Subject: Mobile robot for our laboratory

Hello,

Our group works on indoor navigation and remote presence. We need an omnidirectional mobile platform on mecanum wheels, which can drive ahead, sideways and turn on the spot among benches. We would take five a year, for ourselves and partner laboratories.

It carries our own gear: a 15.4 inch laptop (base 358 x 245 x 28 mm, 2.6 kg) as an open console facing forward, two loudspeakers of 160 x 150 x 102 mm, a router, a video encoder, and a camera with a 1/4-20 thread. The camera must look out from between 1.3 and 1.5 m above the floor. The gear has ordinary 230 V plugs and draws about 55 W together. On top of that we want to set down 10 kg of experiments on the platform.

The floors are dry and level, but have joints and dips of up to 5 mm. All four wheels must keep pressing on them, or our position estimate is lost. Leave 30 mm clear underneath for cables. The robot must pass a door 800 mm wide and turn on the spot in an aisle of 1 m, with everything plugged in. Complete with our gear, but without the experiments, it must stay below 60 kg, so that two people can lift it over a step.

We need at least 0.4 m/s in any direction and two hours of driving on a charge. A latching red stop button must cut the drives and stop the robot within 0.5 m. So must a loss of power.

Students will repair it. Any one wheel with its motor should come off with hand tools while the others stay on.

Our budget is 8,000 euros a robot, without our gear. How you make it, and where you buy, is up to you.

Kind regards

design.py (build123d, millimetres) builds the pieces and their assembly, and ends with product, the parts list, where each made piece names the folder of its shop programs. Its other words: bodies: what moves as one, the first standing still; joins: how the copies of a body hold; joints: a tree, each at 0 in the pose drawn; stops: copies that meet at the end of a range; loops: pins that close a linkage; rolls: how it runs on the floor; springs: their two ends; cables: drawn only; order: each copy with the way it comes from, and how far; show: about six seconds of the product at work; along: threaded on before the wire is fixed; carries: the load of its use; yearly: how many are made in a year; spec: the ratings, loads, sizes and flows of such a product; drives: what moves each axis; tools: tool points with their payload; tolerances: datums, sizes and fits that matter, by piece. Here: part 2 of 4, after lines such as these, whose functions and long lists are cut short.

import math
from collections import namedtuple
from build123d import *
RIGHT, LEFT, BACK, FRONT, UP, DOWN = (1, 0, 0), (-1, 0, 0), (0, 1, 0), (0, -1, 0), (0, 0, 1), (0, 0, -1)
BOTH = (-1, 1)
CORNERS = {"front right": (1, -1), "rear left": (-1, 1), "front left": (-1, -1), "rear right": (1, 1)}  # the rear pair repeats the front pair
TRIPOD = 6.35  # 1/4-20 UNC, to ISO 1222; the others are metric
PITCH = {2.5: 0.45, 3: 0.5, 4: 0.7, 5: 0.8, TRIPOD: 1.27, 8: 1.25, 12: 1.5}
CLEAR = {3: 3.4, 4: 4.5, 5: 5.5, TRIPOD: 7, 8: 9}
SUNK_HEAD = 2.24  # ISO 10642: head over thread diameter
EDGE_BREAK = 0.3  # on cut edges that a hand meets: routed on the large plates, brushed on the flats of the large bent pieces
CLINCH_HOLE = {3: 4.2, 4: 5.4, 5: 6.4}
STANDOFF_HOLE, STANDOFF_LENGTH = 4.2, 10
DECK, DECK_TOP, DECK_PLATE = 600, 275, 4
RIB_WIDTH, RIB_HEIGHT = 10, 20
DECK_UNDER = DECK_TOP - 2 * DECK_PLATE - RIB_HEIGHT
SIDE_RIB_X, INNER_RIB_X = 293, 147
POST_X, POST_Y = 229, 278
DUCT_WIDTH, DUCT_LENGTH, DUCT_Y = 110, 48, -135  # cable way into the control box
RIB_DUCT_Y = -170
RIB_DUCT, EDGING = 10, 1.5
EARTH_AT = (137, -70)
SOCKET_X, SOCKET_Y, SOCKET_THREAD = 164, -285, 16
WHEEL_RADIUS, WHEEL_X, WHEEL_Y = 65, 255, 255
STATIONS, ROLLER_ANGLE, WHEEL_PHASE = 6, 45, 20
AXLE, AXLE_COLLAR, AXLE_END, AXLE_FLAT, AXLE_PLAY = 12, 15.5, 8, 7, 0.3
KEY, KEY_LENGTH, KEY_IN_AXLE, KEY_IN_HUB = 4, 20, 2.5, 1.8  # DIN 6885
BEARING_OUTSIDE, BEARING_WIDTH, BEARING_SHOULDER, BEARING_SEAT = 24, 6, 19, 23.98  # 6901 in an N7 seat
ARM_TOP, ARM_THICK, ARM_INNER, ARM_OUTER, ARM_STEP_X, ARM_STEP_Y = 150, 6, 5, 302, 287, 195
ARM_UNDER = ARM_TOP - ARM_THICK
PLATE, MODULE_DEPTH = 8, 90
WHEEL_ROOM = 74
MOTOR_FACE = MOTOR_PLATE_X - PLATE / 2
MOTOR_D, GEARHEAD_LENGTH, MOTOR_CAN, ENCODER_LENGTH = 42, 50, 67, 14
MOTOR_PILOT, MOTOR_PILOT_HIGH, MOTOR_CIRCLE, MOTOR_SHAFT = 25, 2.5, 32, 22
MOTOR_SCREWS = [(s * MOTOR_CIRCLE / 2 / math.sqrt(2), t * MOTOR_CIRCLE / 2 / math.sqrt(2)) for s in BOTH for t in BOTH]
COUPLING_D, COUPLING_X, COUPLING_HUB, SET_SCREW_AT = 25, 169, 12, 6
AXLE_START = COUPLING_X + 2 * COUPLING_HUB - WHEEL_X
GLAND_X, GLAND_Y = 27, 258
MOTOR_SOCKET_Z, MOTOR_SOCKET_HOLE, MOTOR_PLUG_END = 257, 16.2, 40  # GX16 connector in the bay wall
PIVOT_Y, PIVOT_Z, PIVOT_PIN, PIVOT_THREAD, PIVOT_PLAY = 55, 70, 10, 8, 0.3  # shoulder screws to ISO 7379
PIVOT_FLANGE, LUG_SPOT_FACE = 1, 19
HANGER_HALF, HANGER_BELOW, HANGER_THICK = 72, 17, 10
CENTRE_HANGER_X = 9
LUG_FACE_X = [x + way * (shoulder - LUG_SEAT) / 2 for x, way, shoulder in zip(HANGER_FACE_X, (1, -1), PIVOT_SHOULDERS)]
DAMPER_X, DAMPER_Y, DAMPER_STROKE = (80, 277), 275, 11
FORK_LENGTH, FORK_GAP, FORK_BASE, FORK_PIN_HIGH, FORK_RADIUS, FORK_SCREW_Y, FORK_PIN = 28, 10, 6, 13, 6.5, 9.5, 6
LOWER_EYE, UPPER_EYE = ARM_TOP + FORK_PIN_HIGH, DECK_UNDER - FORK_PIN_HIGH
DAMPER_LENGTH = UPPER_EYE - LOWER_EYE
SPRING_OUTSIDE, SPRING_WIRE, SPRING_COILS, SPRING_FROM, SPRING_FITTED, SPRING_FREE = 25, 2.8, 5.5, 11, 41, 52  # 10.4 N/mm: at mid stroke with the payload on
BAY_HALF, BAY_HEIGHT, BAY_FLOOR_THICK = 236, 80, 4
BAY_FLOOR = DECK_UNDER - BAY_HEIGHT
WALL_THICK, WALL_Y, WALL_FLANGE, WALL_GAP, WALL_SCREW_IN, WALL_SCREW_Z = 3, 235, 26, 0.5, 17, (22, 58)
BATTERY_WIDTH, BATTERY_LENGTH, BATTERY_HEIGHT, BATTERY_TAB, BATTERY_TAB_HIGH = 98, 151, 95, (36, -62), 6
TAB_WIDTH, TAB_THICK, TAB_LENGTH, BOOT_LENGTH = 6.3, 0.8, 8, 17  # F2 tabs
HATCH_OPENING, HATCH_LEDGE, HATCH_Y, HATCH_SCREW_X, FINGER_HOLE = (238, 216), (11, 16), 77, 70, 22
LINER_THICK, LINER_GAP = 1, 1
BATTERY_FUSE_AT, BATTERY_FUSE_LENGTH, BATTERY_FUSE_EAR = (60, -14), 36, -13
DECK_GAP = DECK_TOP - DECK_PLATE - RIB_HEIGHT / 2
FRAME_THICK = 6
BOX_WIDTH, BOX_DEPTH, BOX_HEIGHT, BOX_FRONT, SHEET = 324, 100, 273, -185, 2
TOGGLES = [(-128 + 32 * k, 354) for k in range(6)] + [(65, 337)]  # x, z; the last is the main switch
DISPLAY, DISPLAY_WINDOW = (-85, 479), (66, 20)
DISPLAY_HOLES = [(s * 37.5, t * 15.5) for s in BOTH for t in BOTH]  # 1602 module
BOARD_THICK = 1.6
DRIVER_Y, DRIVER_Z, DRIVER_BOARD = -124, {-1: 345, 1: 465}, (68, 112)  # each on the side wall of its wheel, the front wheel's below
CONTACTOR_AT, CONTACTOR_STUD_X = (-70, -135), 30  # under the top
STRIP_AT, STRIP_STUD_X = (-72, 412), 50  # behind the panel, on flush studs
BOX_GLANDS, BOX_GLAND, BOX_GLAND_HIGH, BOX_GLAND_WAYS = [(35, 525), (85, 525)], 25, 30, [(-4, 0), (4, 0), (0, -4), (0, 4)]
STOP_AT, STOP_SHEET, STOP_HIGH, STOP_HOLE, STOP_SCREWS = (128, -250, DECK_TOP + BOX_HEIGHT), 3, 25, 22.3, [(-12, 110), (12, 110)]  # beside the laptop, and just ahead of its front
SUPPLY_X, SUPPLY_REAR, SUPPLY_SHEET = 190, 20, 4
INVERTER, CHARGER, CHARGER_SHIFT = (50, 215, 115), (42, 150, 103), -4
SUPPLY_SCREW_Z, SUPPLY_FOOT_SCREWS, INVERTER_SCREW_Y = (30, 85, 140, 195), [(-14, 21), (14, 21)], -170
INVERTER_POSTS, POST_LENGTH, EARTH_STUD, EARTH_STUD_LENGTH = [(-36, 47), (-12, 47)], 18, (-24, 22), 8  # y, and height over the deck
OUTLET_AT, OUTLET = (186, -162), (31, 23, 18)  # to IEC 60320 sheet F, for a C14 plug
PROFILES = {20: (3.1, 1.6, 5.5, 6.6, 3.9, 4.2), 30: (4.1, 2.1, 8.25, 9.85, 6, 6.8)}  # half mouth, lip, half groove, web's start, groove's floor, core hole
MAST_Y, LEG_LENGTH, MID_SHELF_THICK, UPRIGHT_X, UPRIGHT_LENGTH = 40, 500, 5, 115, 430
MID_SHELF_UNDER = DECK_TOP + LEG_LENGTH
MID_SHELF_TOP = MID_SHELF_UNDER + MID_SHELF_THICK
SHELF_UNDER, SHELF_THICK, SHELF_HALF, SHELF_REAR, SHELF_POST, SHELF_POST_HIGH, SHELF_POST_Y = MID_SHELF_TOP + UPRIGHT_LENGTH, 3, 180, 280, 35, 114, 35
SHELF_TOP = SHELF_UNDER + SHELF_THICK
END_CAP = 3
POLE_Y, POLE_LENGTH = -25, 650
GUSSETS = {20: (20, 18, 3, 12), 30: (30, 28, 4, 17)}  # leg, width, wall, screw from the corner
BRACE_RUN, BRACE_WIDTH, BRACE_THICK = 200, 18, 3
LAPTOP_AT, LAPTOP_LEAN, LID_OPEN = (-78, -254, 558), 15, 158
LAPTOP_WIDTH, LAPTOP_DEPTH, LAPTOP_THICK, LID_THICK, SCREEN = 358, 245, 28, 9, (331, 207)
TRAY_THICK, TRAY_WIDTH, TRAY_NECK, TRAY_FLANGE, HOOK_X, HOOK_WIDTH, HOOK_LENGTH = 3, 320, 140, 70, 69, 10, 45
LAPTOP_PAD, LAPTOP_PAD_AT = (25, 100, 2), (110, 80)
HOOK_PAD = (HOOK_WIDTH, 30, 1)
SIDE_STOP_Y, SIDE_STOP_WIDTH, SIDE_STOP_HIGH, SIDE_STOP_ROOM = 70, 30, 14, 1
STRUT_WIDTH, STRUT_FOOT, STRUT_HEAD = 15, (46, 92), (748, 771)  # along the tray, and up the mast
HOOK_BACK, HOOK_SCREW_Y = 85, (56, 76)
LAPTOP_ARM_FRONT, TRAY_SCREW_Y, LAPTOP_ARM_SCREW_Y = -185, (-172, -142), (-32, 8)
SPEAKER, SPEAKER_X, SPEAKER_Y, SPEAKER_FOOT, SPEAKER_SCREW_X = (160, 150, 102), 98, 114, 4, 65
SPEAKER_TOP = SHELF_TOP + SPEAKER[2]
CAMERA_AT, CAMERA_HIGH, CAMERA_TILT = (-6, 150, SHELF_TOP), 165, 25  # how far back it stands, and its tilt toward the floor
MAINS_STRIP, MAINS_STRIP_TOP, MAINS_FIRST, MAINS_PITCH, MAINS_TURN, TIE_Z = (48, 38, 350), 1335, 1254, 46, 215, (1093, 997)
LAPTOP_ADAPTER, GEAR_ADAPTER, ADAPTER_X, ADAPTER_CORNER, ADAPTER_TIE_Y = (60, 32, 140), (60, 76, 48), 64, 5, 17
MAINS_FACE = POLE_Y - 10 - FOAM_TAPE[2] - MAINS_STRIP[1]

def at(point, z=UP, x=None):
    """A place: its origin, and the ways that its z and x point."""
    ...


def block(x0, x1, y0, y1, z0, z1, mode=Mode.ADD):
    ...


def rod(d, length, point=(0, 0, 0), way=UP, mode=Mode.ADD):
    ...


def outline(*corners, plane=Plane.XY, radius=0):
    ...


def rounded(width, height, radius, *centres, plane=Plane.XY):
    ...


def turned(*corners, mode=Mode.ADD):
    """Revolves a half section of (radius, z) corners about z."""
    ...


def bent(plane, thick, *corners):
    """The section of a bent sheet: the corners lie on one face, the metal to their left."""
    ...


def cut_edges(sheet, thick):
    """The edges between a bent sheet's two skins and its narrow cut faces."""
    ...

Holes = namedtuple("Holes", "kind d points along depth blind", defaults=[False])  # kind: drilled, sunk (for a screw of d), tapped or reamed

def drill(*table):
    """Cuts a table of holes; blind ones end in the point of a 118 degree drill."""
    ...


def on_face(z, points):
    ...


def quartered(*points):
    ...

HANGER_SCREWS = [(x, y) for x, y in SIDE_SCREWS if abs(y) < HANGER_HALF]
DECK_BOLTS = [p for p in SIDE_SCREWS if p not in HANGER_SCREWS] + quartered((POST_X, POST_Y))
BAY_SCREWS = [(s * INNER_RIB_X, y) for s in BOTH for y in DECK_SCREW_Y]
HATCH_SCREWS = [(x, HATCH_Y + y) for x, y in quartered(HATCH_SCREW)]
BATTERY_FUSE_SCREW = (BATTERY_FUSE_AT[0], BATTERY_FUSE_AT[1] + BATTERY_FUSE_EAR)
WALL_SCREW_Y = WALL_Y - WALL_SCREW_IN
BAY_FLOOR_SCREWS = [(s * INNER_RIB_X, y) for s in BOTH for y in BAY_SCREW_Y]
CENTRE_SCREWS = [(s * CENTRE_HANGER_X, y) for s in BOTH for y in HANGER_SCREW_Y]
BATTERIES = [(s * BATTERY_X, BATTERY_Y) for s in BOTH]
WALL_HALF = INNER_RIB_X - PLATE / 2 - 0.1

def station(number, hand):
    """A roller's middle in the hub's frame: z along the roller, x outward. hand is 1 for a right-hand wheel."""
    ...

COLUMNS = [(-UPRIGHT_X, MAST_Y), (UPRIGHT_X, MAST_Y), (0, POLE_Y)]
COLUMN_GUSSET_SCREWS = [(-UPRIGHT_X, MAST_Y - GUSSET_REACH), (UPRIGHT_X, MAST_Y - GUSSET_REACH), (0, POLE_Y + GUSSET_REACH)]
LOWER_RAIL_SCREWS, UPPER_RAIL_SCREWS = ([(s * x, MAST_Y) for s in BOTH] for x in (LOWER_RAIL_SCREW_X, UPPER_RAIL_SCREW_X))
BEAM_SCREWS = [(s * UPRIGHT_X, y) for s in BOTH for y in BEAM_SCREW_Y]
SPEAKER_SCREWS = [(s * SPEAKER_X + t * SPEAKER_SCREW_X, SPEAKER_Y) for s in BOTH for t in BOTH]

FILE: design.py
def make_top_shelf(edge_break=EDGE_BREAK):
    inner, root, front = SHELF_HALF - SHELF_POST, SHELF_POST_Y + 10, POLE_Y + 10
    with BuildPart() as shelf:
        block(-SHELF_HALF, SHELF_HALF, root, SHELF_REAR, 0, SHELF_THICK)
        block(4 - inner, inner - 4, front, root, 0, SHELF_THICK)
        fillet(shelf.edges().filter_by(Axis.Z).group_by(Axis.Y)[0] + shelf.edges().filter_by(Axis.Z).group_by(Axis.Y)[-1], 6)
        for x in (-SHELF_HALF, inner):  # a post at each front corner
            extrude(bent(Plane.YZ.offset(x), SHELF_THICK, (SHELF_POST_Y, SHELF_POST_HIGH), (SHELF_POST_Y, 0), (root, 0)), SHELF_POST)
        fillet(shelf.edges().filter_by(Axis.Y).group_by(Axis.Z)[-1], 4)
        if edge_break:
            chamfer(cut_edges(shelf, SHELF_THICK), edge_break)
        drill(Holes("drilled", CLINCH_HOLE[5], on_face(SHELF_THICK, COLUMN_GUSSET_SCREWS[2:]), DOWN, SHELF_THICK),
              Holes("drilled", CLEAR[5], on_face(SHELF_THICK, COLUMNS[:2] + UPPER_RAIL_SCREWS + BEAM_SCREWS), DOWN, SHELF_THICK),
              Holes("drilled", CLEAR[TRIPOD], on_face(SHELF_THICK, [CAMERA_AT[:2]]), DOWN, SHELF_THICK),
              Holes("drilled", CLEAR[4], on_face(SHELF_THICK, SPEAKER_SCREWS), DOWN, SHELF_THICK))
    return shelf.part


def make_shelf_brace():
    span = BRACE_RUN * math.sqrt(2)
    with BuildPart() as brace:
        with BuildSketch():
            SlotCenterToCenter(span, BRACE_WIDTH)
        extrude(amount=BRACE_THICK)
        drill(Holes("drilled", CLEAR[5], [(s * span / 2, 0, BRACE_THICK) for s in BOTH], DOWN, BRACE_THICK))
    return brace.part


LEAN = math.radians(LAPTOP_LEAN)
TRAY = at(LAPTOP_AT, (0, -math.cos(LEAN), math.sin(LEAN)), RIGHT)  # y runs up the slope, z = 0 is its face
LAPTOP_PLACE = TRAY * Pos(0, 0, LAPTOP_PAD[2])
TRAY_LENGTH = (MID_SHELF_UNDER - LAPTOP_AT[2] + TRAY_THICK * math.sin(LEAN)) / math.cos(LEAN)
TRAY_SCREWS = [(LAPTOP_AT[0], y, MID_SHELF_UNDER + TRAY_THICK) for y in TRAY_SCREW_Y]
HOOK_SCREWS = [(s * HOOK_X, y, 0) for s in BOTH for y in HOOK_SCREW_Y]
TRAY_HOLES = [Holes("sunk", 3, HOOK_SCREWS, DOWN, TRAY_THICK)]
HOOK_HOLES = [Holes("drilled", CLEAR[3], [(0, y, -TRAY_THICK) for y in HOOK_SCREW_Y], DOWN, TRAY_THICK)]
HOOK_HIGH = LAPTOP_PAD[2] + LAPTOP_THICK + HOOK_PAD[2] + TRAY_THICK
RAIL_Z, BEAM_Z = MID_SHELF_UNDER - 15, SHELF_UNDER - 10


def on_tray(y, z):
    """A place in the robot's side view, in the tray's coordinates."""
    return tuple(Plane(TRAY).to_local_coords(Vector(LAPTOP_AT[0], y, z)))[1:]


STRUT_CORNERS = [*[(y, -3 * TRAY_THICK) for y in STRUT_FOOT], *[on_tray(MAST_Y - 15, z) for z in STRUT_HEAD]]
STRUT_HOLES = [
    Holes("tapped", 3, [(0, y, -2 * TRAY_THICK) for y in HOOK_SCREW_Y], DOWN, TRAY_THICK),
    Holes("drilled", CLEAR[5], [(0, *on_tray(MAST_Y - 15, RAIL_Z))], (0, -math.sin(LEAN), math.cos(LEAN)), TRAY_THICK),
]


def make_laptop_tray(edge_break=EDGE_BREAK):
    t = TRAY_THICK
    with BuildPart() as tray:
        extrude(bent(Plane.YZ, t, (-t, 20), (-t, -t), (TRAY_LENGTH - 12, -t)), TRAY_WIDTH / 2, both=True)
        chamfer(tray.edges().filter_by(Axis.Z).group_by(Axis.Y)[-1], (TRAY_WIDTH - TRAY_NECK) / 2)
        fillet(tray.edges().filter_by(Axis.Y).group_by(Axis.Z)[-1], 4)
        extrude(bent(Plane.YZ, t, (TRAY_LENGTH - 12, -t), (TRAY_LENGTH, -t), (TRAY_LENGTH + TRAY_FLANGE * math.sin(LEAN), -t - TRAY_FLANGE * math.cos(LEAN))), TRAY_NECK / 2, both=True)
        side = LAPTOP_WIDTH / 2 + SIDE_STOP_ROOM + t
        extrude(bent(Plane.XZ.offset(-SIDE_STOP_Y), t, (-side, SIDE_STOP_HIGH), (-side, -t), (side, -t), (side, SIDE_STOP_HIGH)), SIDE_STOP_WIDTH)  # a stop at each side of the laptop
        extrude(rounded(100, 130, 12, (0, 105)), -t, mode=Mode.SUBTRACT)  # air for the laptop
        if edge_break:
            chamfer(cut_edges(tray, t), edge_break)
        drill(*TRAY_HOLES, Holes("drilled", CLEAR[5], [tuple(Plane(TRAY).to_local_coords(Vector(p))) for p in TRAY_SCREWS], (0, -math.cos(LEAN), -math.sin(LEAN)), t))
    return tray.part


def make_laptop_hook():
    t = TRAY_THICK
    with BuildPart() as hook:
        extrude(bent(Plane.YZ, t, (HOOK_LENGTH, HOOK_HIGH), (-2 * t, HOOK_HIGH), (-2 * t, -2 * t), (HOOK_BACK, -2 * t)), HOOK_WIDTH / 2, both=True)
        drill(*HOOK_HOLES)
    return hook.part


def make_tray_strut():  # props the tray's lower half against the mast
    with BuildPart() as strut:
        extrude(bent(Plane.YZ, TRAY_THICK, *STRUT_CORNERS), STRUT_WIDTH / 2, both=True)
        drill(*STRUT_HOLES)
    return strut.part


# ---------------------------------------------------------------- standard parts

CAP_HEADS = {2.5: (4.5, 2), 3: (5.5, 2.5), 4: (7, 3)}  # diameter, key
BUTTON_HEADS = {3: (5.7, 2), 4: (7.6, 2.5), 5: (9.5, 3), TRIPOD: (11.1, 4), 8: (14, 5)}


def hexagon(flats, z):
    with BuildSketch(Plane.XY.offset(z)) as sketch:
        RegularPolygon(flats / 2, 6, major_radius=False)
    return sketch.sketch


def shank(d, length):
    tip = 0.6 * PITCH[d]
    return [(0, -length), (d / 2 - tip, -length), (d / 2, tip - length)]


def make_cap_screw(d, length):
    head, key = CAP_HEADS[d]
    with BuildPart() as screw:
        turned(*shank(d, length), (d / 2, 0), (head / 2, 0), (head / 2, 0.9 * d), (0.45 * head, d), (0, d))
        extrude(hexagon(key, d), -0.55 * d, mode=Mode.SUBTRACT)
    return screw.part


def make_button_screw(d, length):
    (head, key), high = BUTTON_HEADS[d], 0.55 * d
    with BuildPart() as screw:
        with BuildSketch(Plane.XZ):
            with BuildLine():
                Polyline((0.65 * key, high), (0, high), *shank(d, length), (d / 2, 0), (head / 2, 0), (head / 2, 0.15 * high))
                RadiusArc((head / 2, 0.15 * high), (0.65 * key, high), -0.6 * head)
            make_face()
        revolve(axis=Axis.Z)
        extrude(hexagon(key, high), -0.6 * high, mode=Mode.SUBTRACT)
    return screw.part


def make_sunk_screw(d, length):
    with BuildPart() as screw:
        turned(*shank(d, length), (d / 2, (1 - SUNK_HEAD) * d / 2), (SUNK_HEAD * d / 2, 0), (0, 0))
        extrude(hexagon(BUTTON_HEADS[d][1], 0), -0.44 * d, mode=Mode.SUBTRACT)
    return screw.part


def make_set_screw():
    with BuildPart() as screw:
        turned(*shank(4, 8), (2, 0), (0, 0))
        extrude(hexagon(2, 0), -3, mode=Mode.SUBTRACT)
    return screw.part


SHOULDER_SCREWS = {6: (5, 9.5, 3.86, 2.4, 10, 4.5, 3), 10: (8, 13, 6.25, 2.8, 16, 7, 5)}  # ISO 7379: thread and its length, neck and its length, head and its height, key


def make_shoulder_screw(d, length):
    (m, long, neck, neck_long, head, high, key), r = SHOULDER_SCREWS[d], d / 2 - 0.01
    with BuildPart() as screw:
        turned(*shank(m, long), (m / 2, -neck_long), (neck / 2, -neck_long), (neck / 2, 0), (r - 0.2, 0), (r, 0.2), (r, length), (head / 2, length),
               (head / 2, length + high - 0.4), (head / 2 - 0.4, length + high), (0, length + high))
        extrude(hexagon(key, length + high), -0.55 * high, mode=Mode.SUBTRACT)
    return screw.part


def make_lock_nut(d):
    flats, thick, high = {3: (5.5, 2.4, 4), 4: (7, 3.2, 5)}[d]
    with BuildPart() as nut:
        extrude(hexagon(flats, 0), thick)
        rod(flats - 0.4, high)
        rod(d, high, mode=Mode.SUBTRACT)
    return nut.part


def make_stud(d, length):
    with BuildPart() as stud:
        rod(d, length)
        chamfer(stud.edges().group_by(Axis.Z)[-1], 0.12 * d)
    return stud.part


def make_panel_nut(d, flats, thick=2.5):
    with BuildPart() as nut:
        extrude(hexagon(flats, 0), thick)
        rod(d, thick, mode=Mode.SUBTRACT)
    return nut.part


def make_sleeve(outside, bore, length):
    with BuildPart() as sleeve:
        rod(outside, length)
        rod(bore, length, mode=Mode.SUBTRACT)
    return sleeve.part


def make_clinch_nut(d):
    body, high = {3: (6.3, 1.5), 4: (7.9, 2), 5: (8.7, 2)}[d]
    with BuildPart() as nut:
        turned((d / 2, -0.9), (CLINCH_HOLE[d] / 2, -0.9), (CLINCH_HOLE[d] / 2, 0), (body / 2, 0), (body / 2, high), (d / 2, high))
    return nut.part


def make_dowel(d, length):
    with BuildPart() as dowel:
        rod(d, length)
        chamfer(dowel.edges().filter_by(GeomType.CIRCLE), d / 10)
    return dowel.part


def make_key():
    with BuildPart() as key:
        with BuildSketch():
            SlotOverall(KEY_LENGTH, KEY)
        extrude(amount=KEY)
        chamfer(key.faces().sort_by(Axis.Z)[0].edges() + key.faces().sort_by(Axis.Z)[-1].edges(), 0.2)
    return key.part


def make_inner_ring():
    return make_sleeve(15.8, AXLE, BEARING_WIDTH)


def make_outer_ring():
    with BuildPart() as ring:
        rod(BEARING_OUTSIDE, BEARING_WIDTH)
        chamfer(ring.edges().filter_by(GeomType.CIRCLE), 0.3)
        rod(16.2, BEARING_WIDTH, mode=Mode.SUBTRACT)
    return ring.part


def make_pivot_bush():
    with BuildPart() as bush:
        turned((5.02, -6), (5.55, -6), (6, -5.2), (6, 0), (9, 0), (9, PIVOT_FLANGE), (5.3, PIVOT_FLANGE), (5.02, 0.7))
    return bush.part


def make_gland():
    with BuildPart() as gland:
        turned((0, -8), (6, -8), (6, 5.5), (8.35, 5.5), (8.35, 16), (7.9, 17.5), (6, 22), (0, 22))
        extrude(hexagon(15, 0), 3.5)
        rod(6.5, 30, (0, 0, -8), mode=Mode.SUBTRACT)
    return gland.part


def make_box_gland():  # its two halves close round leads that have their plugs on
    r = BOX_GLAND / 2
    with BuildPart() as gland:
        turned((0, -9), (r, -9), (r, 0), (12.9, 0), (12.9, 12), (15, 12), (15, 22), (11, BOX_GLAND_HIGH), (0, BOX_GLAND_HIGH))
        extrude(hexagon(30, 0), 7.2)
        for s in BOTH:  # the seam between the halves
            block(-0.2, 0.2, s * 11.5, s * 18, 0, BOX_GLAND_HIGH, Mode.SUBTRACT)
        drill(Holes("drilled", 4.2, on_face(BOX_GLAND_HIGH, BOX_GLAND_WAYS), DOWN, BOX_GLAND_HIGH + 9))
    return gland.part


def make_motor_socket():  # GX16-6
    with BuildPart() as socket:
        turned((0, -12), (4.5, -12), (4.5, -7.5), (8, -7.5), (8, -2.5), (9.5, -2.5), (9.5, 0), (8, 0), (8, 11.1), (7.6, 11.5), (6.6, 11.5), (6.6, 1), (0, 1))
        block(-1.1, 1.1, 6, 7.2, 1, 11.5, Mode.SUBTRACT)  # for the plug's key
    return socket.part


def make_motor_plug():  # GX16-6, with its ring screwed home
    with BuildPart() as plug:
        turned((0, 1), (6.45, 1), (6.45, 11.5), (8, 11.5), (8, 5.5), (9.5, 5.5), (9.5, 15), (8.5, 15), (8.5, 29), (5.5, 32), (5.5, MOTOR_PLUG_END), (0, MOTOR_PLUG_END))
        block(-0.9, 0.9, 5.8, 6.7, 1, 11.5)
        block(-8.5, 8.5, -2.5, 2.5, MOTOR_PLUG_END - 6, MOTOR_PLUG_END - 1)  # cable clamp
    return plug.part


def make_duct_edging():
    grown = lambda by: rounded(DUCT_WIDTH + 2 * by, DUCT_LENGTH + 2 * by, 8 + by)
    with BuildPart() as edging:
        extrude(grown(3), EDGING)
        extrude(grown(0), -SHEET - DECK_PLATE)
        extrude(grown(-EDGING), SHEET + DECK_PLATE, both=True, mode=Mode.SUBTRACT)
    return edging.part


HAMMER_NUTS = {20: (10, 5.8, 3.1, 1, 1.3), 30: (16, 7.8, 4.2, 1.8, 1.6)}  # length, width, thickness, bevel, neck


def make_hammer_nut(size):
    length, width, thick, bevel, neck = HAMMER_NUTS[size]
    half = length / 2
    with BuildPart() as nut:
        extrude(outline((-half, 0), (-half, bevel - thick), (bevel - half, -thick), (half - bevel, -thick), (half, bevel - thick), (half, 0), plane=Plane.YZ), width / 2, both=True)
        block(-width / 2, width / 2, -width / 2, width / 2, 0, neck)
        rod(5, thick + neck, (0, 0, -thick), mode=Mode.SUBTRACT)
    return nut.part


def make_gusset(size):
    leg, width, wall, screw = GUSSETS[size]
    with BuildPart() as gusset:
        extrude(outline((0, 0), (leg, 0), (leg, wall), (wall, leg), (0, leg), plane=Plane.XZ), width / 2, both=True)
        block(wall, leg, 2.5 - width / 2, width / 2 - 2.5, wall, leg, Mode.SUBTRACT)
        drill(Holes("drilled", CLEAR[5], [(screw, 0, 0)], UP, wall), Holes("drilled", CLEAR[5], [(0, 0, screw)], RIGHT, wall))
    return gusset.part


def make_end_cap():
    with BuildPart() as cap:
        extrude(rounded(20, 20, 1.5), END_CAP)
        rod(PROFILES[20][5] + 0.1, 8, way=DOWN)  # tight in the core hole
    return cap.part


# ---------------------------------------------------------------- drive and damper units

def make_gearhead():
    with BuildPart() as gearhead:
        rod(MOTOR_D, GEARHEAD_LENGTH, way=DOWN)
        chamfer(gearhead.edges().filter_by(GeomType.CIRCLE), 0.4)
        rod(MOTOR_PILOT, MOTOR_PILOT_HIGH)
        drill(Holes("tapped", 4, on_face(0, MOTOR_SCREWS), DOWN, 8), Holes("drilled", AXLE_END + 0.2, [(0, 0, MOTOR_PILOT_HIGH)], DOWN, 8 + MOTOR_PILOT_HIGH))
    return gearhead.part


def make_motor():
    end = -GEARHEAD_LENGTH - MOTOR_CAN
    with BuildPart() as motor:
        rod(MOTOR_D - 0.2, MOTOR_CAN, (0, 0, end))
        fillet(motor.edges().group_by(Axis.Z)[0], 1.2)
        rod(0.9 * MOTOR_D, ENCODER_LENGTH, (0, 0, end), DOWN)
        block(10, 24, -8, 8, end - ENCODER_LENGTH, end - 4)  # keyed six-way socket for motor and encoder
    return motor.part


def make_motor_shaft():
    with BuildPart() as shaft:
        rod(AXLE_END, MOTOR_SHAFT + 8, (0, 0, -8))
        chamfer(shaft.edges().group_by(Axis.Z)[-1], 0.4)
        block(AXLE_FLAT - AXLE_END / 2, AXLE_END, -AXLE_END, AXLE_END, MOTOR_SHAFT - 16, MOTOR_SHAFT, Mode.SUBTRACT)
    return shaft.part


def jaws(z, *angles):
    with BuildSketch(Plane.XY.offset(z)) as sketch:
        for angle in angles:
            Polygon((0, 0), (20, -7), (20, 7), align=None, rotation=angle)
        Circle(COUPLING_D / 2, mode=Mode.INTERSECT)
        Circle(6, mode=Mode.SUBTRACT)
    return sketch.sketch


def make_coupling_hub():
    with BuildPart() as hub:
        rod(COUPLING_D, COUPLING_HUB)
        chamfer(hub.edges().group_by(Axis.Z)[0], 0.6)
        extrude(jaws(COUPLING_HUB, 45, 225), COUPLING_HUB - 1)
        drill(Holes("reamed", AXLE_END, [(0, 0, 0)], UP, COUPLING_HUB), Holes("tapped", 4, [(COUPLING_D / 2, 0, SET_SCREW_AT)], LEFT, COUPLING_D / 2))
    return hub.part


def make_coupling_spider():
    with BuildPart() as spider:
        rod(COUPLING_D - 0.5, COUPLING_HUB)
        extrude(jaws(0, 45, 135, 225, 315), COUPLING_HUB, mode=Mode.SUBTRACT)
    return spider.part


PISTON_FROM, PISTON_LENGTH, EYE_WIDTH = 24, 6, FORK_GAP - 0.4


def damper_eye(z):
    rod(11, EYE_WIDTH, (-EYE_WIDTH / 2, 0, z), RIGHT)
    rod(FORK_PIN + 0.05, EYE_WIDTH, (-EYE_WIDTH / 2, 0, z), RIGHT, Mode.SUBTRACT)


def make_damper_body():
    with BuildPart() as body:
        collar, spigot = SPRING_OUTSIDE / 2, SPRING_OUTSIDE / 2 - SPRING_WIRE - 0.3  # the spigot centres the spring
        turned((0, 3.5), (4, 3.5), (4, SPRING_FROM - 3), (collar, SPRING_FROM - 3), (collar, SPRING_FROM), (spigot, SPRING_FROM), (spigot, SPRING_FROM + 3), (9, SPRING_FROM + 4), (9, 42), (7.5, 44), (0, 44))
        rod(10.1, PISTON_LENGTH + 2 * DAMPER_STROKE, (0, 0, PISTON_FROM - DAMPER_STROKE), mode=Mode.SUBTRACT)  # the piston stops at both ends of this bore
        rod(4.1, 20, (0, 0, PISTON_FROM), mode=Mode.SUBTRACT)
        damper_eye(0)
    return body.part


SEAT_FROM, SEAT_HIGH, SEAT_THICK = SPRING_FROM + SPRING_FITTED, 10, 3


def make_damper_rod():
    with BuildPart() as piston_rod:
        top = SEAT_FROM + SEAT_HIGH
        turned((0, PISTON_FROM), (5, PISTON_FROM), (5, PISTON_FROM + PISTON_LENGTH), (2, PISTON_FROM + PISTON_LENGTH), (2, top), (4.5, top), (4.5, DAMPER_LENGTH - 3.5), (0, DAMPER_LENGTH - 3.5))
        damper_eye(DAMPER_LENGTH)
    return piston_rod.part


def make_spring_seat():
    with BuildPart() as seat:
        rod(SPRING_OUTSIDE, SEAT_HIGH, (0, 0, SEAT_FROM))
        rod(SPRING_OUTSIDE - 2 * SPRING_WIRE + 0.4, SEAT_HIGH - SEAT_THICK, (0, 0, SEAT_FROM), mode=Mode.SUBTRACT)  # its skirt passes over the damper's body
        rod(4, SEAT_HIGH, (0, 0, SEAT_FROM), mode=Mode.SUBTRACT)
        block(0, SPRING_OUTSIDE, -2.1, 2.1, SEAT_FROM, SEAT_FROM + SEAT_HIGH - SEAT_THICK, Mode.SUBTRACT)
        block(0, SPRING_OUTSIDE, -1.8, 1.8, SEAT_FROM, SEAT_FROM + SEAT_HIGH, Mode.SUBTRACT)  # it snaps onto the rod from the side
    return seat.part


# ---------------------------------------------------------------- electric units

PLUG_GRIP = 0.03  # a side, by which a plug's springy shell is wider than its socket


def make_battery():
    (x, y), top = BATTERY_TAB, BATTERY_HEIGHT + BATTERY_TAB_HIGH
    with BuildPart() as battery:
        extrude(rounded(BATTERY_WIDTH, BATTERY_LENGTH, 3), BATTERY_HEIGHT)
        for s in BOTH:
            block(s * x - TAB_WIDTH / 2, s * x + TAB_WIDTH / 2, y, y + 3, BATTERY_HEIGHT, top)
            block(s * x - TAB_WIDTH / 2, s * x + TAB_WIDTH / 2, y - TAB_LENGTH, y, top - TAB_THICK, top)
    return battery.part


def make_battery_boot():  # a push-on receptacle, whose boot covers the whole tab
    half, foot = TAB_WIDTH / 2, TAB_THICK / 2 - BATTERY_TAB_HIGH + 0.3
    with BuildPart() as boot:
        block(-5.5, 5.5, -BOOT_LENGTH, 6, foot, 3)
        fillet(boot.edges().filter_by(Axis.Y).group_by(Axis.Z)[-1], 2)
        block(-half - 0.5, half + 0.5, -0.5, 6, foot, 1, Mode.SUBTRACT)
        block(-half, half, -TAB_LENGTH, 0, PLUG_GRIP - TAB_THICK / 2, TAB_THICK / 2 - PLUG_GRIP, Mode.SUBTRACT)
    return boot.part


def make_battery_fuse():
    with BuildPart() as holder:
        extrude(rounded(14, BATTERY_FUSE_LENGTH, 2), 17)
        extrude(rounded(18, 12, 3, (BATTERY_FUSE_EAR + 3, 0)), 4)
        drill(Holes("drilled", CLEAR[4], [(BATTERY_FUSE_EAR, 0, 4)], DOWN, 4))
    return holder.part


EARTH_WASHER, EARTH_LUG_LENGTH = 0.8, 17


def make_earth_lug():
    with BuildPart() as lug:
        rod(8, EARTH_WASHER)
        block(0, 9, -2, 2, 0, EARTH_WASHER)
        rod(4.4, EARTH_LUG_LENGTH - 8, (8, 0, 2.2), RIGHT)
        rod(4.3, EARTH_WASHER, mode=Mode.SUBTRACT)
    return lug.part


TOGGLE_PIVOT, TOGGLE_THROW, TOGGLE_LEVER = 7.8, 22, 17


def make_toggle():
    with BuildPart() as toggle:
        block(-14.5, 14.5, -8.75, 8.75, -20, 0)
        rod(12, 12)
        rod(8.8, 12, (0, 0, 3.3), mode=Mode.SUBTRACT)
        for x in (-9.5, 0):
            block(x - 0.4, x + 0.4, -3.15, 3.15, -28, -20)
    return toggle.part


def make_toggle_lever():
    with BuildPart() as lever:
        with Locations(Location((0, 0, TOGGLE_PIVOT), (0, TOGGLE_THROW / 2, 0))):
            Sphere(4.3)
            Cone(1.8, 2.5, TOGGLE_LEVER, align=(Align.CENTER, Align.CENTER, Align.MIN))
            with Locations((0, 0, TOGGLE_LEVER)):
                Sphere(2.6)
    return lever.part


def make_fuse_holder():
    with BuildPart() as holder:
        turned((0, -30), (5, -30), (5, -12), (6, -12), (6, 0), (7.5, 0), (7.5, 3), (6.5, 3), (6.5, 11), (0, 11))
        block(-0.6, 0.6, -5, 5, 9.5, 11, Mode.SUBTRACT)
        for x in (-3, 3):
            block(x - 0.4, x + 0.4, -2.4, 2.4, -36, -30)
    return holder.part


def make_push_button():
    with BuildPart() as button:
        turned((0, -16), (6, -16), (6, 0), (7, 0), (6.5, 1.5), (4.5, 1.5), (4.5, 3.5), (0, 3.5))
        for x in (-2.5, 2.5):
            block(x - 0.25, x + 0.25, -1, 1, -20, -16)
    return button.part


def make_display_board():
    with BuildPart() as board:
        block(-40, 40, -18, 18, -BOARD_THICK, 0)
        block(-35.65, 35.65, -12.15, 12.15, 0, 7.6)
        block(-32.25, 32.25, -8, 8, 5, 7.6, Mode.SUBTRACT)
        block(-33, 8, 14.2, 16.8, -9, -BOARD_THICK)  # pin header
        drill(Holes("drilled", 2.9, on_face(0, DISPLAY_HOLES), DOWN, BOARD_THICK))
    return board.part


def make_display_glass():
    with BuildPart() as glass:
        block(-32.25, 32.25, -8, 8, 5, 7.4)
    return glass.part


def make_contactor():
    with BuildPart() as contactor:
        extrude(rounded(2 * CONTACTOR_STUD_X + 12, 20, 4), 3)
        extrude(rounded(46, 36, 2), 32)
        for x, y in quartered((12, 9)):
            block(x - 0.4, x + 0.4, y - 3.15, y + 3.15, 32, 40)
        drill(Holes("drilled", CLEAR[4], [(s * CONTACTOR_STUD_X, 0, 3) for s in BOTH], DOWN, 3))
    return contactor.part


STRIP_POLES = [10 * k - 55 for k in range(12)]


def make_terminal_strip():
    with BuildPart() as strip:
        block(-59.5, 59.5, -9.5, 9.5, 0, 8)
        for x in STRIP_POLES:
            for s in BOTH:
                rod(6, 15.5, (x, s * 5.5, 0))
        drill(Holes("drilled", 3.2, [(s * STRIP_STUD_X, 0, 8) for s in BOTH], DOWN, 8), Holes("drilled", 4.8, [(x, s * 5.5, 15.5) for x in STRIP_POLES for s in BOTH], DOWN, 3))
    return strip.part


STOP_TRAVEL = 5


def make_stop_body():
    with BuildPart() as body:
        turned((0, -13), (11, -13), (11, 0), (14.75, 0), (14.75, 10), (13.75, 11), (9.15, 11), (9.15, 10 - STOP_TRAVEL), (0, 10 - STOP_TRAVEL))
    return body.part


def make_stop_head():
    with BuildPart() as head:
        rod(30, 19, (0, 0, 20))
        fillet(head.edges().group_by(Axis.Z)[-1], 9.5)
        fillet(head.edges().group_by(Axis.Z)[0], 1.5)
        rod(18, 10, (0, 0, 10))
    return head.part


def make_stop_contacts():
    with BuildPart() as contacts:
        extrude(rounded(29.5, 29.5, 2, plane=Plane.XY.offset(-19)), 6)
        for x in (-5, 5):
            block(x - 4.85, x + 4.85, -19, 19, -47, -19)
    return contacts.part


def make_charge_socket():
    with BuildPart() as socket:
        turned((0, -18), (6.5, -18), (6.5, -10), (SOCKET_THREAD / 2, -10), (SOCKET_THREAD / 2, 0), (10, 0), (10, 2), (6.5, 2), (6.5, -8), (0, -8))
    return socket.part


def make_charge_plug():
    with BuildPart() as plug:
        turned((0, -8), (6, -8), (6.5, -7.5), (6.5, 2), (9.5, 2), (9.5, 14), (8.5, 15), (8.5, 28), (6, 38), (0, 38))
    return plug.part


def make_charge_sleeve():
    with BuildPart() as sleeve:
        turned((3.6, 38), (6, 38), (6.5, 50), (6.5, 88), (4.6, 98), (3.6, 98))
    return sleeve.part


def outlet_key(grow, plane=Plane.XY):
    """The outline of the inverter's outlet, with the two cut corners that key its plug."""
    x, y = OUTLET[0] / 2 + grow, OUTLET[1] / 2 + grow
    return outline((-x, -y), (x, -y), (x, y - 6), (x - 6, y), (6 - x, y), (-x, y - 6), plane=plane)


INVERTER_PLUG_AXIS, INVERTER_PLUG_LENGTH = 11, 48


def make_inverter_plug():  # angled, and moulded onto the mains strip's lead
    with BuildPart() as plug:
        extrude(rounded(OUTLET[0] + 2, 36, 4, (0, -5)), 2 * INVERTER_PLUG_AXIS)
        fillet(plug.edges().group_by(Axis.Z)[-1], 3)
        with Locations(at((0, 0, INVERTER_PLUG_AXIS), FRONT)):
            Cone(10, 5.5, INVERTER_PLUG_LENGTH, align=(Align.CENTER, Align.CENTER, Align.MIN))
        extrude(outlet_key(PLUG_GRIP), -OUTLET[2])
    return plug.part


def make_inverter():
    width, length, height = INVERTER
    with BuildPart() as inverter:
        block(-width / 2, width / 2, -length, 0, 0, height)
        fillet(inverter.edges().filter_by(Axis.Y), 2)
        for y in (-70, -140):  # seams of the cover
            block(width / 2 - 0.5, width / 2, y - 0.5, y + 0.5, 3, height - 3, Mode.SUBTRACT)
        extrude(rounded(4, 40, 1.9, *[(8 * k, 45) for k in range(-2, 3)], plane=Plane.XZ.offset(length)), -2, mode=Mode.SUBTRACT)  # air inlet
        rod(38, 2, (-width / 2, -50, 92), RIGHT, Mode.SUBTRACT)  # fan, clear of the control box
        for y, z in INVERTER_POSTS:  # insulated binding posts for the battery's leads
            rod(12, POST_LENGTH - 6, (-width / 2, y - SUPPLY_REAR, z), LEFT)
            rod(10, POST_LENGTH, (-width / 2, y - SUPPLY_REAR, z), LEFT)
        rod(7, EARTH_STUD_LENGTH, (-width / 2, EARTH_STUD[0] - SUPPLY_REAR, EARTH_STUD[1]), LEFT)
        extrude(outlet_key(0, Plane((OUTLET_AT[0] - SUPPLY_X, OUTLET_AT[1] - SUPPLY_REAR, height))), -OUTLET[2], mode=Mode.SUBTRACT)
        drill(Holes("tapped", 4, [(0, 0, z) for z in SUPPLY_SCREW_Z[:2]], FRONT, 8), Holes("tapped", 4, [(0, INVERTER_SCREW_Y - SUPPLY_REAR, 0)], UP, 8))
    return inverter.part


def make_charger():
    width, length, height = CHARGER
    with BuildPart() as charger:
        block(-width / 2, width / 2, -length, 0, 0, height)
        fillet(charger.edges().filter_by(Axis.Y), 3)
        extrude(rounded(width - 6, height - 6, 2, (0, height / 2), plane=Plane.XZ.offset(length)), -1.5, mode=Mode.SUBTRACT)  # sunk end panel
        block(-9, 9, -length, 8 - length, 30, 66, Mode.SUBTRACT)  # socket of the output lead
        block(-width / 2, 15 - width / 2, -57, -33, 44, 60, Mode.SUBTRACT)  # mains inlet to IEC 60320 C14
        drill(Holes("tapped", 4, [(-CHARGER_SHIFT, 0, z - INVERTER[2]) for z in SUPPLY_SCREW_Z[2:]], FRONT, 8))
    return charger.part


def make_charger_plug():
    with BuildPart() as plug:
        block(-9 - PLUG_GRIP, 9 + PLUG_GRIP, -18, 18, -8, 10)
        chamfer(plug.edges().group_by(Axis.Z)[-1], 3)
    return plug.part


# ---------------------------------------------------------------- laptop and gear on the mast

KEYBOARD, KEYBOARD_Y, KEY_PITCH = (288, 112), 160, 19

HINGE = (0, LAPTOP_DEPTH, LAPTOP_THICK + 5)
Plug = namedtuple("Plug", "shell deep body long")  # shell and body: a diameter, or a width and a height
PLUGS = {"video": Plug((17, 8), 7, (34, 15), 30), "supply": Plug((7, 7), 7, (14, 14), 36), "usb": Plug((12, 4.5), 7, (17, 9), 28),
         "network": Plug((12, 11), 8, (13, 12), 14), "audio": Plug(3.5, 14, 8, 22), "12 V": Plug(5.5, 9.5, 10, 24)}  # the last three to 8P8C, 3.5 mm stereo and 5.5 x 2.1
LAPTOP_PORTS = {**{kind: at((-LAPTOP_WIDTH / 2, y, 14), LEFT, BACK) for kind, y in (("video", 190), ("supply", 234), ("usb", 88))},
                **{kind: at((x, LAPTOP_DEPTH, 12), BACK) for kind, x in (("network", 90), ("audio", 60))}}  # those in the rear edge


def sockets(*ports):
    """Cuts a socket for each (kind of plug, place); the plug comes from the place's z."""
    for kind, place in ports:
        shell, deep = PLUGS[kind][:2]
        with Locations(place * Pos(0, 0, -deep / 2)):
            Box(*shell, deep, mode=Mode.SUBTRACT) if isinstance(shell, tuple) else Cylinder(shell / 2, deep, mode=Mode.SUBTRACT)


def make_laptop_base():
    top = Plane.XY.offset(LAPTOP_THICK)
    with BuildPart() as base:
        block(-LAPTOP_WIDTH / 2, LAPTOP_WIDTH / 2, 0, LAPTOP_DEPTH, 0, LAPTOP_THICK)
        fillet(base.edges().filter_by(Axis.X).group_by(Axis.Y)[0], 4)
        extrude(rounded(*KEYBOARD, 2, (0, KEYBOARD_Y), plane=top), -4, mode=Mode.SUBTRACT)
        extrude(rounded(66, 40, 2, (-14, 54), plane=top), -1, mode=Mode.SUBTRACT)  # touch pad
        extrude(rounded(32, 13, 2, *[(-14 + s * 17, y) for s in BOTH for y in (24, 84)], plane=top), -0.8, mode=Mode.SUBTRACT)  # its buttons
        extrude(rounded(20, 104, 2, (-161, KEYBOARD_Y), (161, KEYBOARD_Y), plane=top), -0.6, mode=Mode.SUBTRACT)  # speaker grilles
        rod(10, 0.8, (161, 222, LAPTOP_THICK))  # power button
        sockets(*LAPTOP_PORTS.items())
        for s in BOTH:  # hinge knuckles
            block(s * 130, s * 160, LAPTOP_DEPTH - 4, LAPTOP_DEPTH, LAPTOP_THICK, HINGE[2])
            rod(11, 30, (s * 130, *HINGE[1:]), (s, 0, 0))
            rod(5, 10, (s * 130, *HINGE[1:]), (-s, 0, 0))
    return base.part


def make_laptop_keyboard():
    rows = [[1.25, 1, 1, 1, 5.75, 1, 1, 1, 1, 1], [2.25, *[1] * 10, 2.75], [1.75, *[1] * 11, 2.25], [1.5, *[1] * 12, 1.5], [*[1] * 13, 2], [15 / 17] * 17]
    with BuildPart() as keyboard:
        extrude(rounded(KEYBOARD[0] - 1, KEYBOARD[1] - 1, 2), 1)
        with BuildSketch(Plane.XY.offset(1)):
            for n, row in enumerate(rows):
                deep = KEY_PITCH - (9 if n == 5 else 3.5)
                for k, wide in enumerate(row):
                    with Locations(((sum(row[:k]) + wide / 2 - 7.5) * KEY_PITCH, n * KEY_PITCH - 53 + deep / 2)):
                        Rectangle(wide * KEY_PITCH - 3.5, deep)
        extrude(amount=3)
        rod(6, 4.5, (-14, -17, 0))  # pointing stick
    return keyboard.part


SCREEN_Y = 126


def make_laptop_lid():
    with BuildPart() as lid:
        extrude(rounded(LAPTOP_WIDTH, 238, 5, (0, SCREEN_Y), plane=Plane.XY.offset(-LID_THICK / 2)), LID_THICK)
        block(-129.7, 129.7, 0, 8, -LID_THICK / 2, LID_THICK / 2)
        rod(LID_THICK, 259.4, (-129.7, 0, 0), RIGHT)
        for s in BOTH:
            rod(5, 10, (s * 130, 0, 0), (-s, 0, 0), Mode.SUBTRACT)
        block(-12, 12, SCREEN_Y + 118, SCREEN_Y + 120.5, -2, 2)  # slide of the latch
        rod(5, 1, (0, SCREEN_Y + 111, LID_THICK / 2), DOWN, Mode.SUBTRACT)  # window of the webcam
        for room, low, high in ((1.5, 1, 3.6), (-0.5, 3.6, LID_THICK / 2)):  # the panel lies behind its bezel
            block(-SCREEN[0] / 2 - room, SCREEN[0] / 2 + room, SCREEN_Y - SCREEN[1] / 2 - room, SCREEN_Y + SCREEN[1] / 2 + room, low, high, Mode.SUBTRACT)
    return lid.part


def make_laptop_screen():
    with BuildPart() as screen:
        block(-SCREEN[0] / 2, SCREEN[0] / 2, SCREEN_Y - SCREEN[1] / 2, SCREEN_Y + SCREEN[1] / 2, 1, 3.5)
    return screen.part


def make_plug(kind):
    shell, deep, body, long = PLUGS[kind]
    with BuildPart() as plug:
        if isinstance(shell, tuple):
            extrude(rounded(*body, 2), long)
            block(-shell[0] / 2, shell[0] / 2, -shell[1] / 2 - PLUG_GRIP, shell[1] / 2 + PLUG_GRIP, -deep, 0)
        else:
            rod(body, long)
            rod(shell + 2 * PLUG_GRIP, deep, way=DOWN)
        chamfer(plug.edges().group_by(Axis.Z)[-1], 1.5)
    return plug.part


SPEAKER_PORTS = [at((x, -SPEAKER[1] / 2, z), FRONT) for x, z in ((22, 32), (-50, 85))]  # sound in, and on to the other speaker


def make_speaker():
    width, depth, height = SPEAKER
    with BuildPart() as speaker:
        block(-width / 2, width / 2, -depth / 2, depth / 2, SPEAKER_FOOT, height)
        fillet(speaker.edges().filter_by(Axis.Y), 4)
        extrude(rounded(20, depth - 30, 4, (-SPEAKER_SCREW_X, 0), (SPEAKER_SCREW_X, 0)), SPEAKER_FOOT)
        with Locations(*[at((s * 38, depth / 2, height / 2 + 2), FRONT) for s in BOTH]):  # cones
            Cone(33, 12, 10, align=(Align.CENTER, Align.CENTER, Align.MIN), mode=Mode.SUBTRACT)
        sockets(*[("audio", port) for port in SPEAKER_PORTS])
        drill(Holes("tapped", 4, [(s * SPEAKER_SCREW_X, 0, 0) for s in BOTH], UP, 10))
    return speaker.part


ROUTER_AT, ROUTER_HIGH = (110, SHELF_POST_Y + 4, SPEAKER_TOP), 36
ROUTER_PORTS, ROUTER_INLET = [at((x, 0, 18.5), FRONT) for x in (-55, -39, -21, -3, 15)], at((37, 0, 23), FRONT)


def make_router():
    with BuildPart() as router:
        block(-68, 68, 0, 110, 0, ROUTER_HIGH)
        fillet(router.edges().filter_by(Axis.Y), 5)
        sockets(*[("network", port) for port in ROUTER_PORTS], ("12 V", ROUTER_INLET))
    return router.part


def make_router_aerial():
    with BuildPart() as aerial:
        turned((0, 0), (4.5, 0), (4.5, 24), (4, 26), (3, 80), (2, 82), (0, 82))
    return aerial.part


CAMERA_HEAD = Location((0, 0, CAMERA_HIGH), (-CAMERA_TILT, 0, 0))
CAMERA_PORTS = {kind: CAMERA_HEAD * at((x, -14, 0), FRONT) for kind, x in (("network", 22), ("12 V", 42))}


def make_camera():  # its head tilts on a friction hinge, which has no joint
    with BuildPart() as camera:
        rod(19, CAMERA_HIGH - 8)
        rod(12, 8, (0, 0, CAMERA_HIGH - 8))
        rod(14, 18, (-9, 0, CAMERA_HIGH), RIGHT)
        extrude(rounded(98, 22, 5, (57, 0), plane=Plane(CAMERA_HEAD * at((0, -14, 0), FRONT))), -28)
        for x in (27, 87):  # lenses
            lens = Plane(CAMERA_HEAD * at((x, 14, 0), BACK))
            rod(16, 8, lens.origin, lens.z_dir)
            rod(11, 2, lens.origin + lens.z_dir * 6, lens.z_dir, Mode.SUBTRACT)
        sockets(*CAMERA_PORTS.items())
        drill(Holes("tapped", TRIPOD, [(0, 0, 0)], UP, 14))
    return camera.part


ENCODER_AT, ENCODER = (46, 18, SHELF_TOP), (68, 28, 42)
ENCODER_PORTS = {kind: Pos(x, 0, ENCODER[2]) for kind, x in (("network", 20), ("12 V", 0))}


def make_video_encoder():
    with BuildPart() as encoder:
        add(make_case(*ENCODER, 2))
        sockets(*ENCODER_PORTS.items())
    return encoder.part


def make_case(width, depth, height, radius):
    with BuildPart() as case:
        block(-width / 2, width / 2, -depth / 2, depth / 2, 0, height)
        fillet(case.edges(), radius)
    return case.part


GRIP_LENGTH = 14


def make_cord_grip():  # moulded onto a lead where it leaves its unit
    with BuildPart() as grip:
        turned((0, 0), (6.5, 0), (6.5, 4), (4.5, GRIP_LENGTH), (0, GRIP_LENGTH))
    return grip.part


def make_gyro():
    with BuildPart() as gyro:
        block(-22, 22, -17, 17, 0, 2.6)
        block(-2, 10, -6, 6, 2.6, 5)
    return gyro.part


def make_gyro_socket():
    with BuildPart() as socket:
        block(-22, -10, -8, 12, 2.6, 10)
    return socket.part


MAINS_Z = [MAINS_FIRST - k * MAINS_PITCH for k in range(6)]
MAINS_SWITCH_Z, MAINS_WELL = 1297, 17.5


def make_mains_strip():  # sockets to CEE 7/3
    width, depth, length = MAINS_STRIP
    with BuildPart() as strip:
        extrude(rounded(width, length, 6, (0, -length / 2)), -depth)
        fillet(strip.edges().group_by(Axis.Z)[-1], 2)
        block(-14, 14, MAINS_SWITCH_Z - MAINS_STRIP_TOP - 13, MAINS_SWITCH_Z - MAINS_STRIP_TOP + 13, -6, 0, Mode.SUBTRACT)
        for z in MAINS_Z:
            rod(39, MAINS_WELL, (0, z - MAINS_STRIP_TOP, 0), DOWN, Mode.SUBTRACT)
        with Locations(*[Location((0, z - MAINS_STRIP_TOP, -MAINS_WELL), (0, 0, MAINS_TURN)) * Pos(0, s * 9.5, 0) for z in MAINS_Z for s in BOTH]):
            Cylinder(2.4, 19, align=(Align.CENTER, Align.CENTER, Align.MAX), mode=Mode.SUBTRACT)
    return strip.part


def make_mains_rocker():
    with BuildPart() as rocker:
        extrude(outline((-13, -6), (13, -6), (13, 1), (0, 2), (-13, 5), plane=Plane.YZ), 14, both=True)
    return rocker.part


ANGLED_NECK, STRAIGHT_NECK = at((0, 0, 10), RIGHT), Pos(0, 0, -8)
NECK_LENGTH = 52


def make_mains_plug(neck, high):  # to CEE 7/4
    with BuildPart() as plug:
        rod(36.5, MAINS_WELL + high, (0, 0, -MAINS_WELL))
        fillet(plug.edges().group_by(Axis.Z)[-1], 6)
        with Locations(neck):
            Cone(9 if neck is ANGLED_NECK else 14, 5, NECK_LENGTH, align=(Align.CENTER, Align.CENTER, Align.MIN))
        for s in BOTH:
            rod(4.8, 18, (0, s * 9.5, -MAINS_WELL), DOWN)
    return plug.part


def make_tape(size):
    with BuildPart() as tape:
        Box(*size, align=(Align.CENTER, Align.CENTER, Align.MIN))
    return tape.part


def make_adapter_tie():  # round both adapters and the shelf between them
    length = LAPTOP_ADAPTER[2] + MID_SHELF_THICK + GEAR_ADAPTER[2]
    grown = lambda by: rounded(LAPTOP_ADAPTER[0] + 2 * by, length + 2 * by, ADAPTER_CORNER + by, (0, length / 2))
    with BuildPart() as tie:
        extrude(grown(1.3), 2.4, both=True)
        block(-4, 4, length, length + 5.6, -4, 4)
        extrude(grown(0), 4, both=True, mode=Mode.SUBTRACT)
    return tie.part


def make_strip_tie():
    half, front = MAINS_STRIP[0] / 2, MAINS_FACE - POLE_Y
    back = front + MAINS_STRIP[1]
    with BuildPart() as tie:
        inside = outline((-half, front), (half, front), (half, back), (10, 10), (-10, 10), (-half, back))
        extrude(offset(inside, 1.3, mode=Mode.PRIVATE), 2.4, both=True)
        block(-4, 4, 10, 15.6, -4, 4)
        extrude(inside, 4, both=True, mode=Mode.SUBTRACT)
    return tie.part


# ---------------------------------------------------------------- places

def corners(*places):
    """Places (point, z, x) of the rear right corner, repeated at all four."""
    flip = lambda v, s, t: (s * v[0], t * v[1], v[2])
    return [at(*(flip(v, s, t) for v in place)) for s, t in CORNERS.values() for place in places]


def on_level(z, points, way=UP):
    return [at((x, y, z), way) for x, y in points]


def on_panel(y, points, way, x=None):
    return [at((px, y, pz), way, x) for px, pz in points]


def in_slot(size, point, way, along):
    """A hammer nut under the lips of the slot at that point of a profile's face."""
    return at(Vector(point) - Vector(way) * PROFILES[size][1], way, along)


PHASE = math.radians(WHEEL_PHASE)
HANDS = [-s * t for s, t in CORNERS.values()]
WHEELS = corners(((WHEEL_X, WHEEL_Y, WHEEL_RADIUS), RIGHT, (0, math.sin(PHASE), math.cos(PHASE))))
CARRIERS = [wheel * station(k, hand) for wheel, hand in zip(WHEELS, HANDS) for k in range(STATIONS)]
ROLLERS = [carrier * Rot(turn, 0, 0) for carrier in CARRIERS for turn in (0, 180)]
COUPLING_HUBS = [wheel * place for wheel in WHEELS for place in (Pos(0, 0, COUPLING_X - WHEEL_X), Location((0, 0, AXLE_START + COUPLING_HUB), (180, 0, 0)))]
BEARINGS = [wheel * Pos(0, 0, z) for wheel in WHEELS for z in (-WHEEL_ROOM / 2 - BEARING_WIDTH, WHEEL_ROOM / 2)]
MOTORS = corners(((MOTOR_FACE, WHEEL_Y, WHEEL_RADIUS), RIGHT, UP))
DAMPERS = corners(*[((x, DAMPER_Y, LOWER_EYE), UP, RIGHT) for x in DAMPER_X])
LOWER_FORKS = corners(*[((x, DAMPER_Y, ARM_TOP), UP, RIGHT) for x in DAMPER_X])
UPPER_FORKS = corners(*[((x, DAMPER_Y, DECK_UNDER), DOWN, RIGHT) for x in DAMPER_X])
ARMS = [Location((0, 0, ARM_UNDER), (0, 0, 90 - 90 * t)) for _, t in CORNERS.values()]
ENDS = [Rot(0, 0, 180), Rot(0, 0, 0)]
LUGS = corners(((LUG_FACE_X[0], PIVOT_Y, PIVOT_Z), RIGHT), ((LUG_FACE_X[1], PIVOT_Y, PIVOT_Z), LEFT))
MOTOR_SOCKETS = corners(((GLAND_X, WALL_Y - WALL_THICK, MOTOR_SOCKET_Z), BACK))
DRIVERS = [at((s * (BOX_WIDTH / 2 - STANDOFF_LENGTH), DRIVER_Y, DRIVER_Z[t]), (-s, 0, 0), (0, -s, 0)) for s, t in CORNERS.values()]
BOX_TOP = DECK_TOP + BOX_HEIGHT
PANEL_BACK = BOX_FRONT + SHEET
TOGGLE_PLACES = on_panel(PANEL_BACK, TOGGLES, FRONT, UP)
STOP = at((STOP_AT[0], STOP_AT[1], STOP_AT[2] + STOP_HIGH), FRONT, UP)
DISPLAY_PLACE = on_panel(BOX_FRONT + STANDOFF_LENGTH, [DISPLAY], FRONT)
LID = LAPTOP_PLACE * Location(HINGE, (180 - LID_OPEN, 0, 0))
PORTS = {kind: LAPTOP_PLACE * port for kind, port in LAPTOP_PORTS.items()}
SPEAKERS = [Pos(s * SPEAKER_X, SPEAKER_Y, SHELF_TOP) for s in BOTH]
HOOKS = [TRAY * Pos(s * HOOK_X, 0, 0) for s in BOTH]
STRUT_SCREWS = [(LAPTOP_AT[0] + s * HOOK_X, MAST_Y - 15, RAIL_Z) for s in BOTH]  # on the left leg and on the lower rail
MAINS_PLUGS = [place * Rot(0, 0, MAINS_TURN) for place in on_panel(MAINS_FACE, [(0, z) for z in MAINS_Z[1:5]], FRONT)]
GYRO = at((INNER_RIB_X - 6, MAST_Y - 15, 713), FRONT)
CHARGER_PLUG = at((SUPPLY_X + CHARGER_SHIFT, SUPPLY_REAR - CHARGER[1], DECK_TOP + INVERTER[2] + 48), FRONT)
GEAR_ADAPTER_AT, LAPTOP_ADAPTER_AT = (ADAPTER_X, 40, MID_SHELF_TOP), (ADAPTER_X, MAST_Y - 15 - LAPTOP_ADAPTER[1] / 2, MID_SHELF_UNDER - LAPTOP_ADAPTER[2])

FOOT_GUSSETS = [at((s * INNER_RIB_X, MAST_Y + t * 15, DECK_TOP), UP, (0, t, 0)) for s in BOTH for t in BOTH]
RAIL_GUSSETS = [at((s * (INNER_RIB_X - 15), MAST_Y, RAIL_Z - 15), DOWN, (-s, 0, 0)) for s in BOTH]
COLUMN_GUSSETS = [*[at((s * UPRIGHT_X, MAST_Y - 10, MID_SHELF_TOP), UP, FRONT) for s in BOTH], *[at((0, POLE_Y + 10, z), UP, BACK) for z in (MID_SHELF_TOP, SHELF_TOP)]]
BRACE_ENDS = [((s * (UPRIGHT_X + 10), y, z), (s, 0, 0), along) for s in BOTH for y, z, along in ((MAST_Y, BEAM_Z - BRACE_RUN, UP), (MAST_Y + BRACE_RUN, BEAM_Z, BACK))]


def gusset_screws(size, gussets, upright):
    _, _, wall, screw = GUSSETS[size]
    return [g * (at((wall, 0, screw), RIGHT) if upright else Pos(screw, 0, wall)) for g in gussets]


def gusset_nuts(size, gussets, upright):
    screw = GUSSETS[size][3]
    return [g * (in_slot(size, (0, 0, screw), RIGHT, UP) if upright else in_slot(size, (screw, 0, 0), UP, RIGHT)) for g in gussets]


PLACES = {
    "Deck top": [Pos(0, 0, DECK_TOP - DECK_PLATE)],
    "Deck bottom": [Pos(0, 0, DECK_UNDER)],
    "Side rib": [Pos(s * SIDE_RIB_X, 0, DECK_UNDER + DECK_PLATE) for s in BOTH],
    "Inner rib": [Pos(s * INNER_RIB_X, 0, DECK_UNDER + DECK_PLATE) for s in BOTH],
    "Deck spacer": on_level(DECK_UNDER + DECK_PLATE, quartered((POST_X, POST_Y))),
    "Deck screw": on_level(DECK_TOP, BAY_SCREWS + DECK_BOLTS + HANGER_SCREWS),
    "Deck nut": on_level(DECK_UNDER, DECK_BOLTS, DOWN),
    "Bay side": [Pos(s * INNER_RIB_X, 0, BAY_FLOOR) for s in BOTH],
    "Bay floor": [Pos(0, 0, BAY_FLOOR - BAY_FLOOR_THICK)],
    "Bay frame": [Pos(0, 0, BAY_FLOOR)],
    "Bay floor screw": on_level(BAY_FLOOR - BAY_FLOOR_THICK, BAY_FLOOR_SCREWS, DOWN),
    "Bay wall": [end * Pos(0, WALL_Y, BAY_FLOOR) for end in ENDS],
    "Wall nut": [end * at((s * (WALL_HALF - WALL_THICK), WALL_SCREW_Y, BAY_FLOOR + z), (-s, 0, 0)) for end in ENDS for s in BOTH for z in WALL_SCREW_Z],
    "Wall screw": corners(*[((INNER_RIB_X + PLATE / 2, WALL_SCREW_Y, BAY_FLOOR + z), RIGHT) for z in WALL_SCREW_Z]),
    "Motor socket": MOTOR_SOCKETS,
    "Motor socket nut": [socket * Pos(0, 0, WALL_THICK) for socket in MOTOR_SOCKETS],
    "Motor plug": MOTOR_SOCKETS,
    "Battery": on_level(BAY_FLOOR, BATTERIES),
    "Battery terminal boot": on_level(BAY_FLOOR + BATTERY_HEIGHT + BATTERY_TAB_HIGH - TAB_THICK / 2, [(x + s * BATTERY_TAB[0], y + BATTERY_TAB[1]) for x, y in BATTERIES for s in BOTH]),
    "Battery pad": on_level(DECK_TOP - LINER_THICK, BATTERIES, DOWN),
    "Battery fuse": [at((*BATTERY_FUSE_AT, DECK_UNDER + DECK_PLATE), UP, BACK)],
    "Battery fuse screw": on_level(DECK_UNDER + DECK_PLATE + 4, [BATTERY_FUSE_SCREW]),
    "Battery hatch": [Pos(0, HATCH_Y, DECK_TOP)],
    "Hatch liner": [Pos(0, HATCH_Y, DECK_TOP - LINER_THICK)],
    "Hatch nut": on_level(DECK_TOP - DECK_PLATE, HATCH_SCREWS, DOWN),
    "Hatch screw": on_level(DECK_TOP + DECK_PLATE, HATCH_SCREWS),
    "Rib bush": [at((INNER_RIB_X - RIB_WIDTH / 2, RIB_DUCT_Y, DECK_GAP), RIGHT)],
    "Earth lock washer": on_level(DECK_TOP, [EARTH_AT]),
    "Earth lug": [at((*EARTH_AT, DECK_TOP + EARTH_WASHER), UP, BACK)],
    "Earth screw": on_level(DECK_TOP + 2 * EARTH_WASHER, [EARTH_AT]),
    "Centre hanger": [at((s * CENTRE_HANGER_X - HANGER_THICK / 2, 0, PIVOT_Z), RIGHT) for s in BOTH],
    "Centre hanger screw": on_level(BAY_FLOOR + FRAME_THICK, CENTRE_SCREWS),
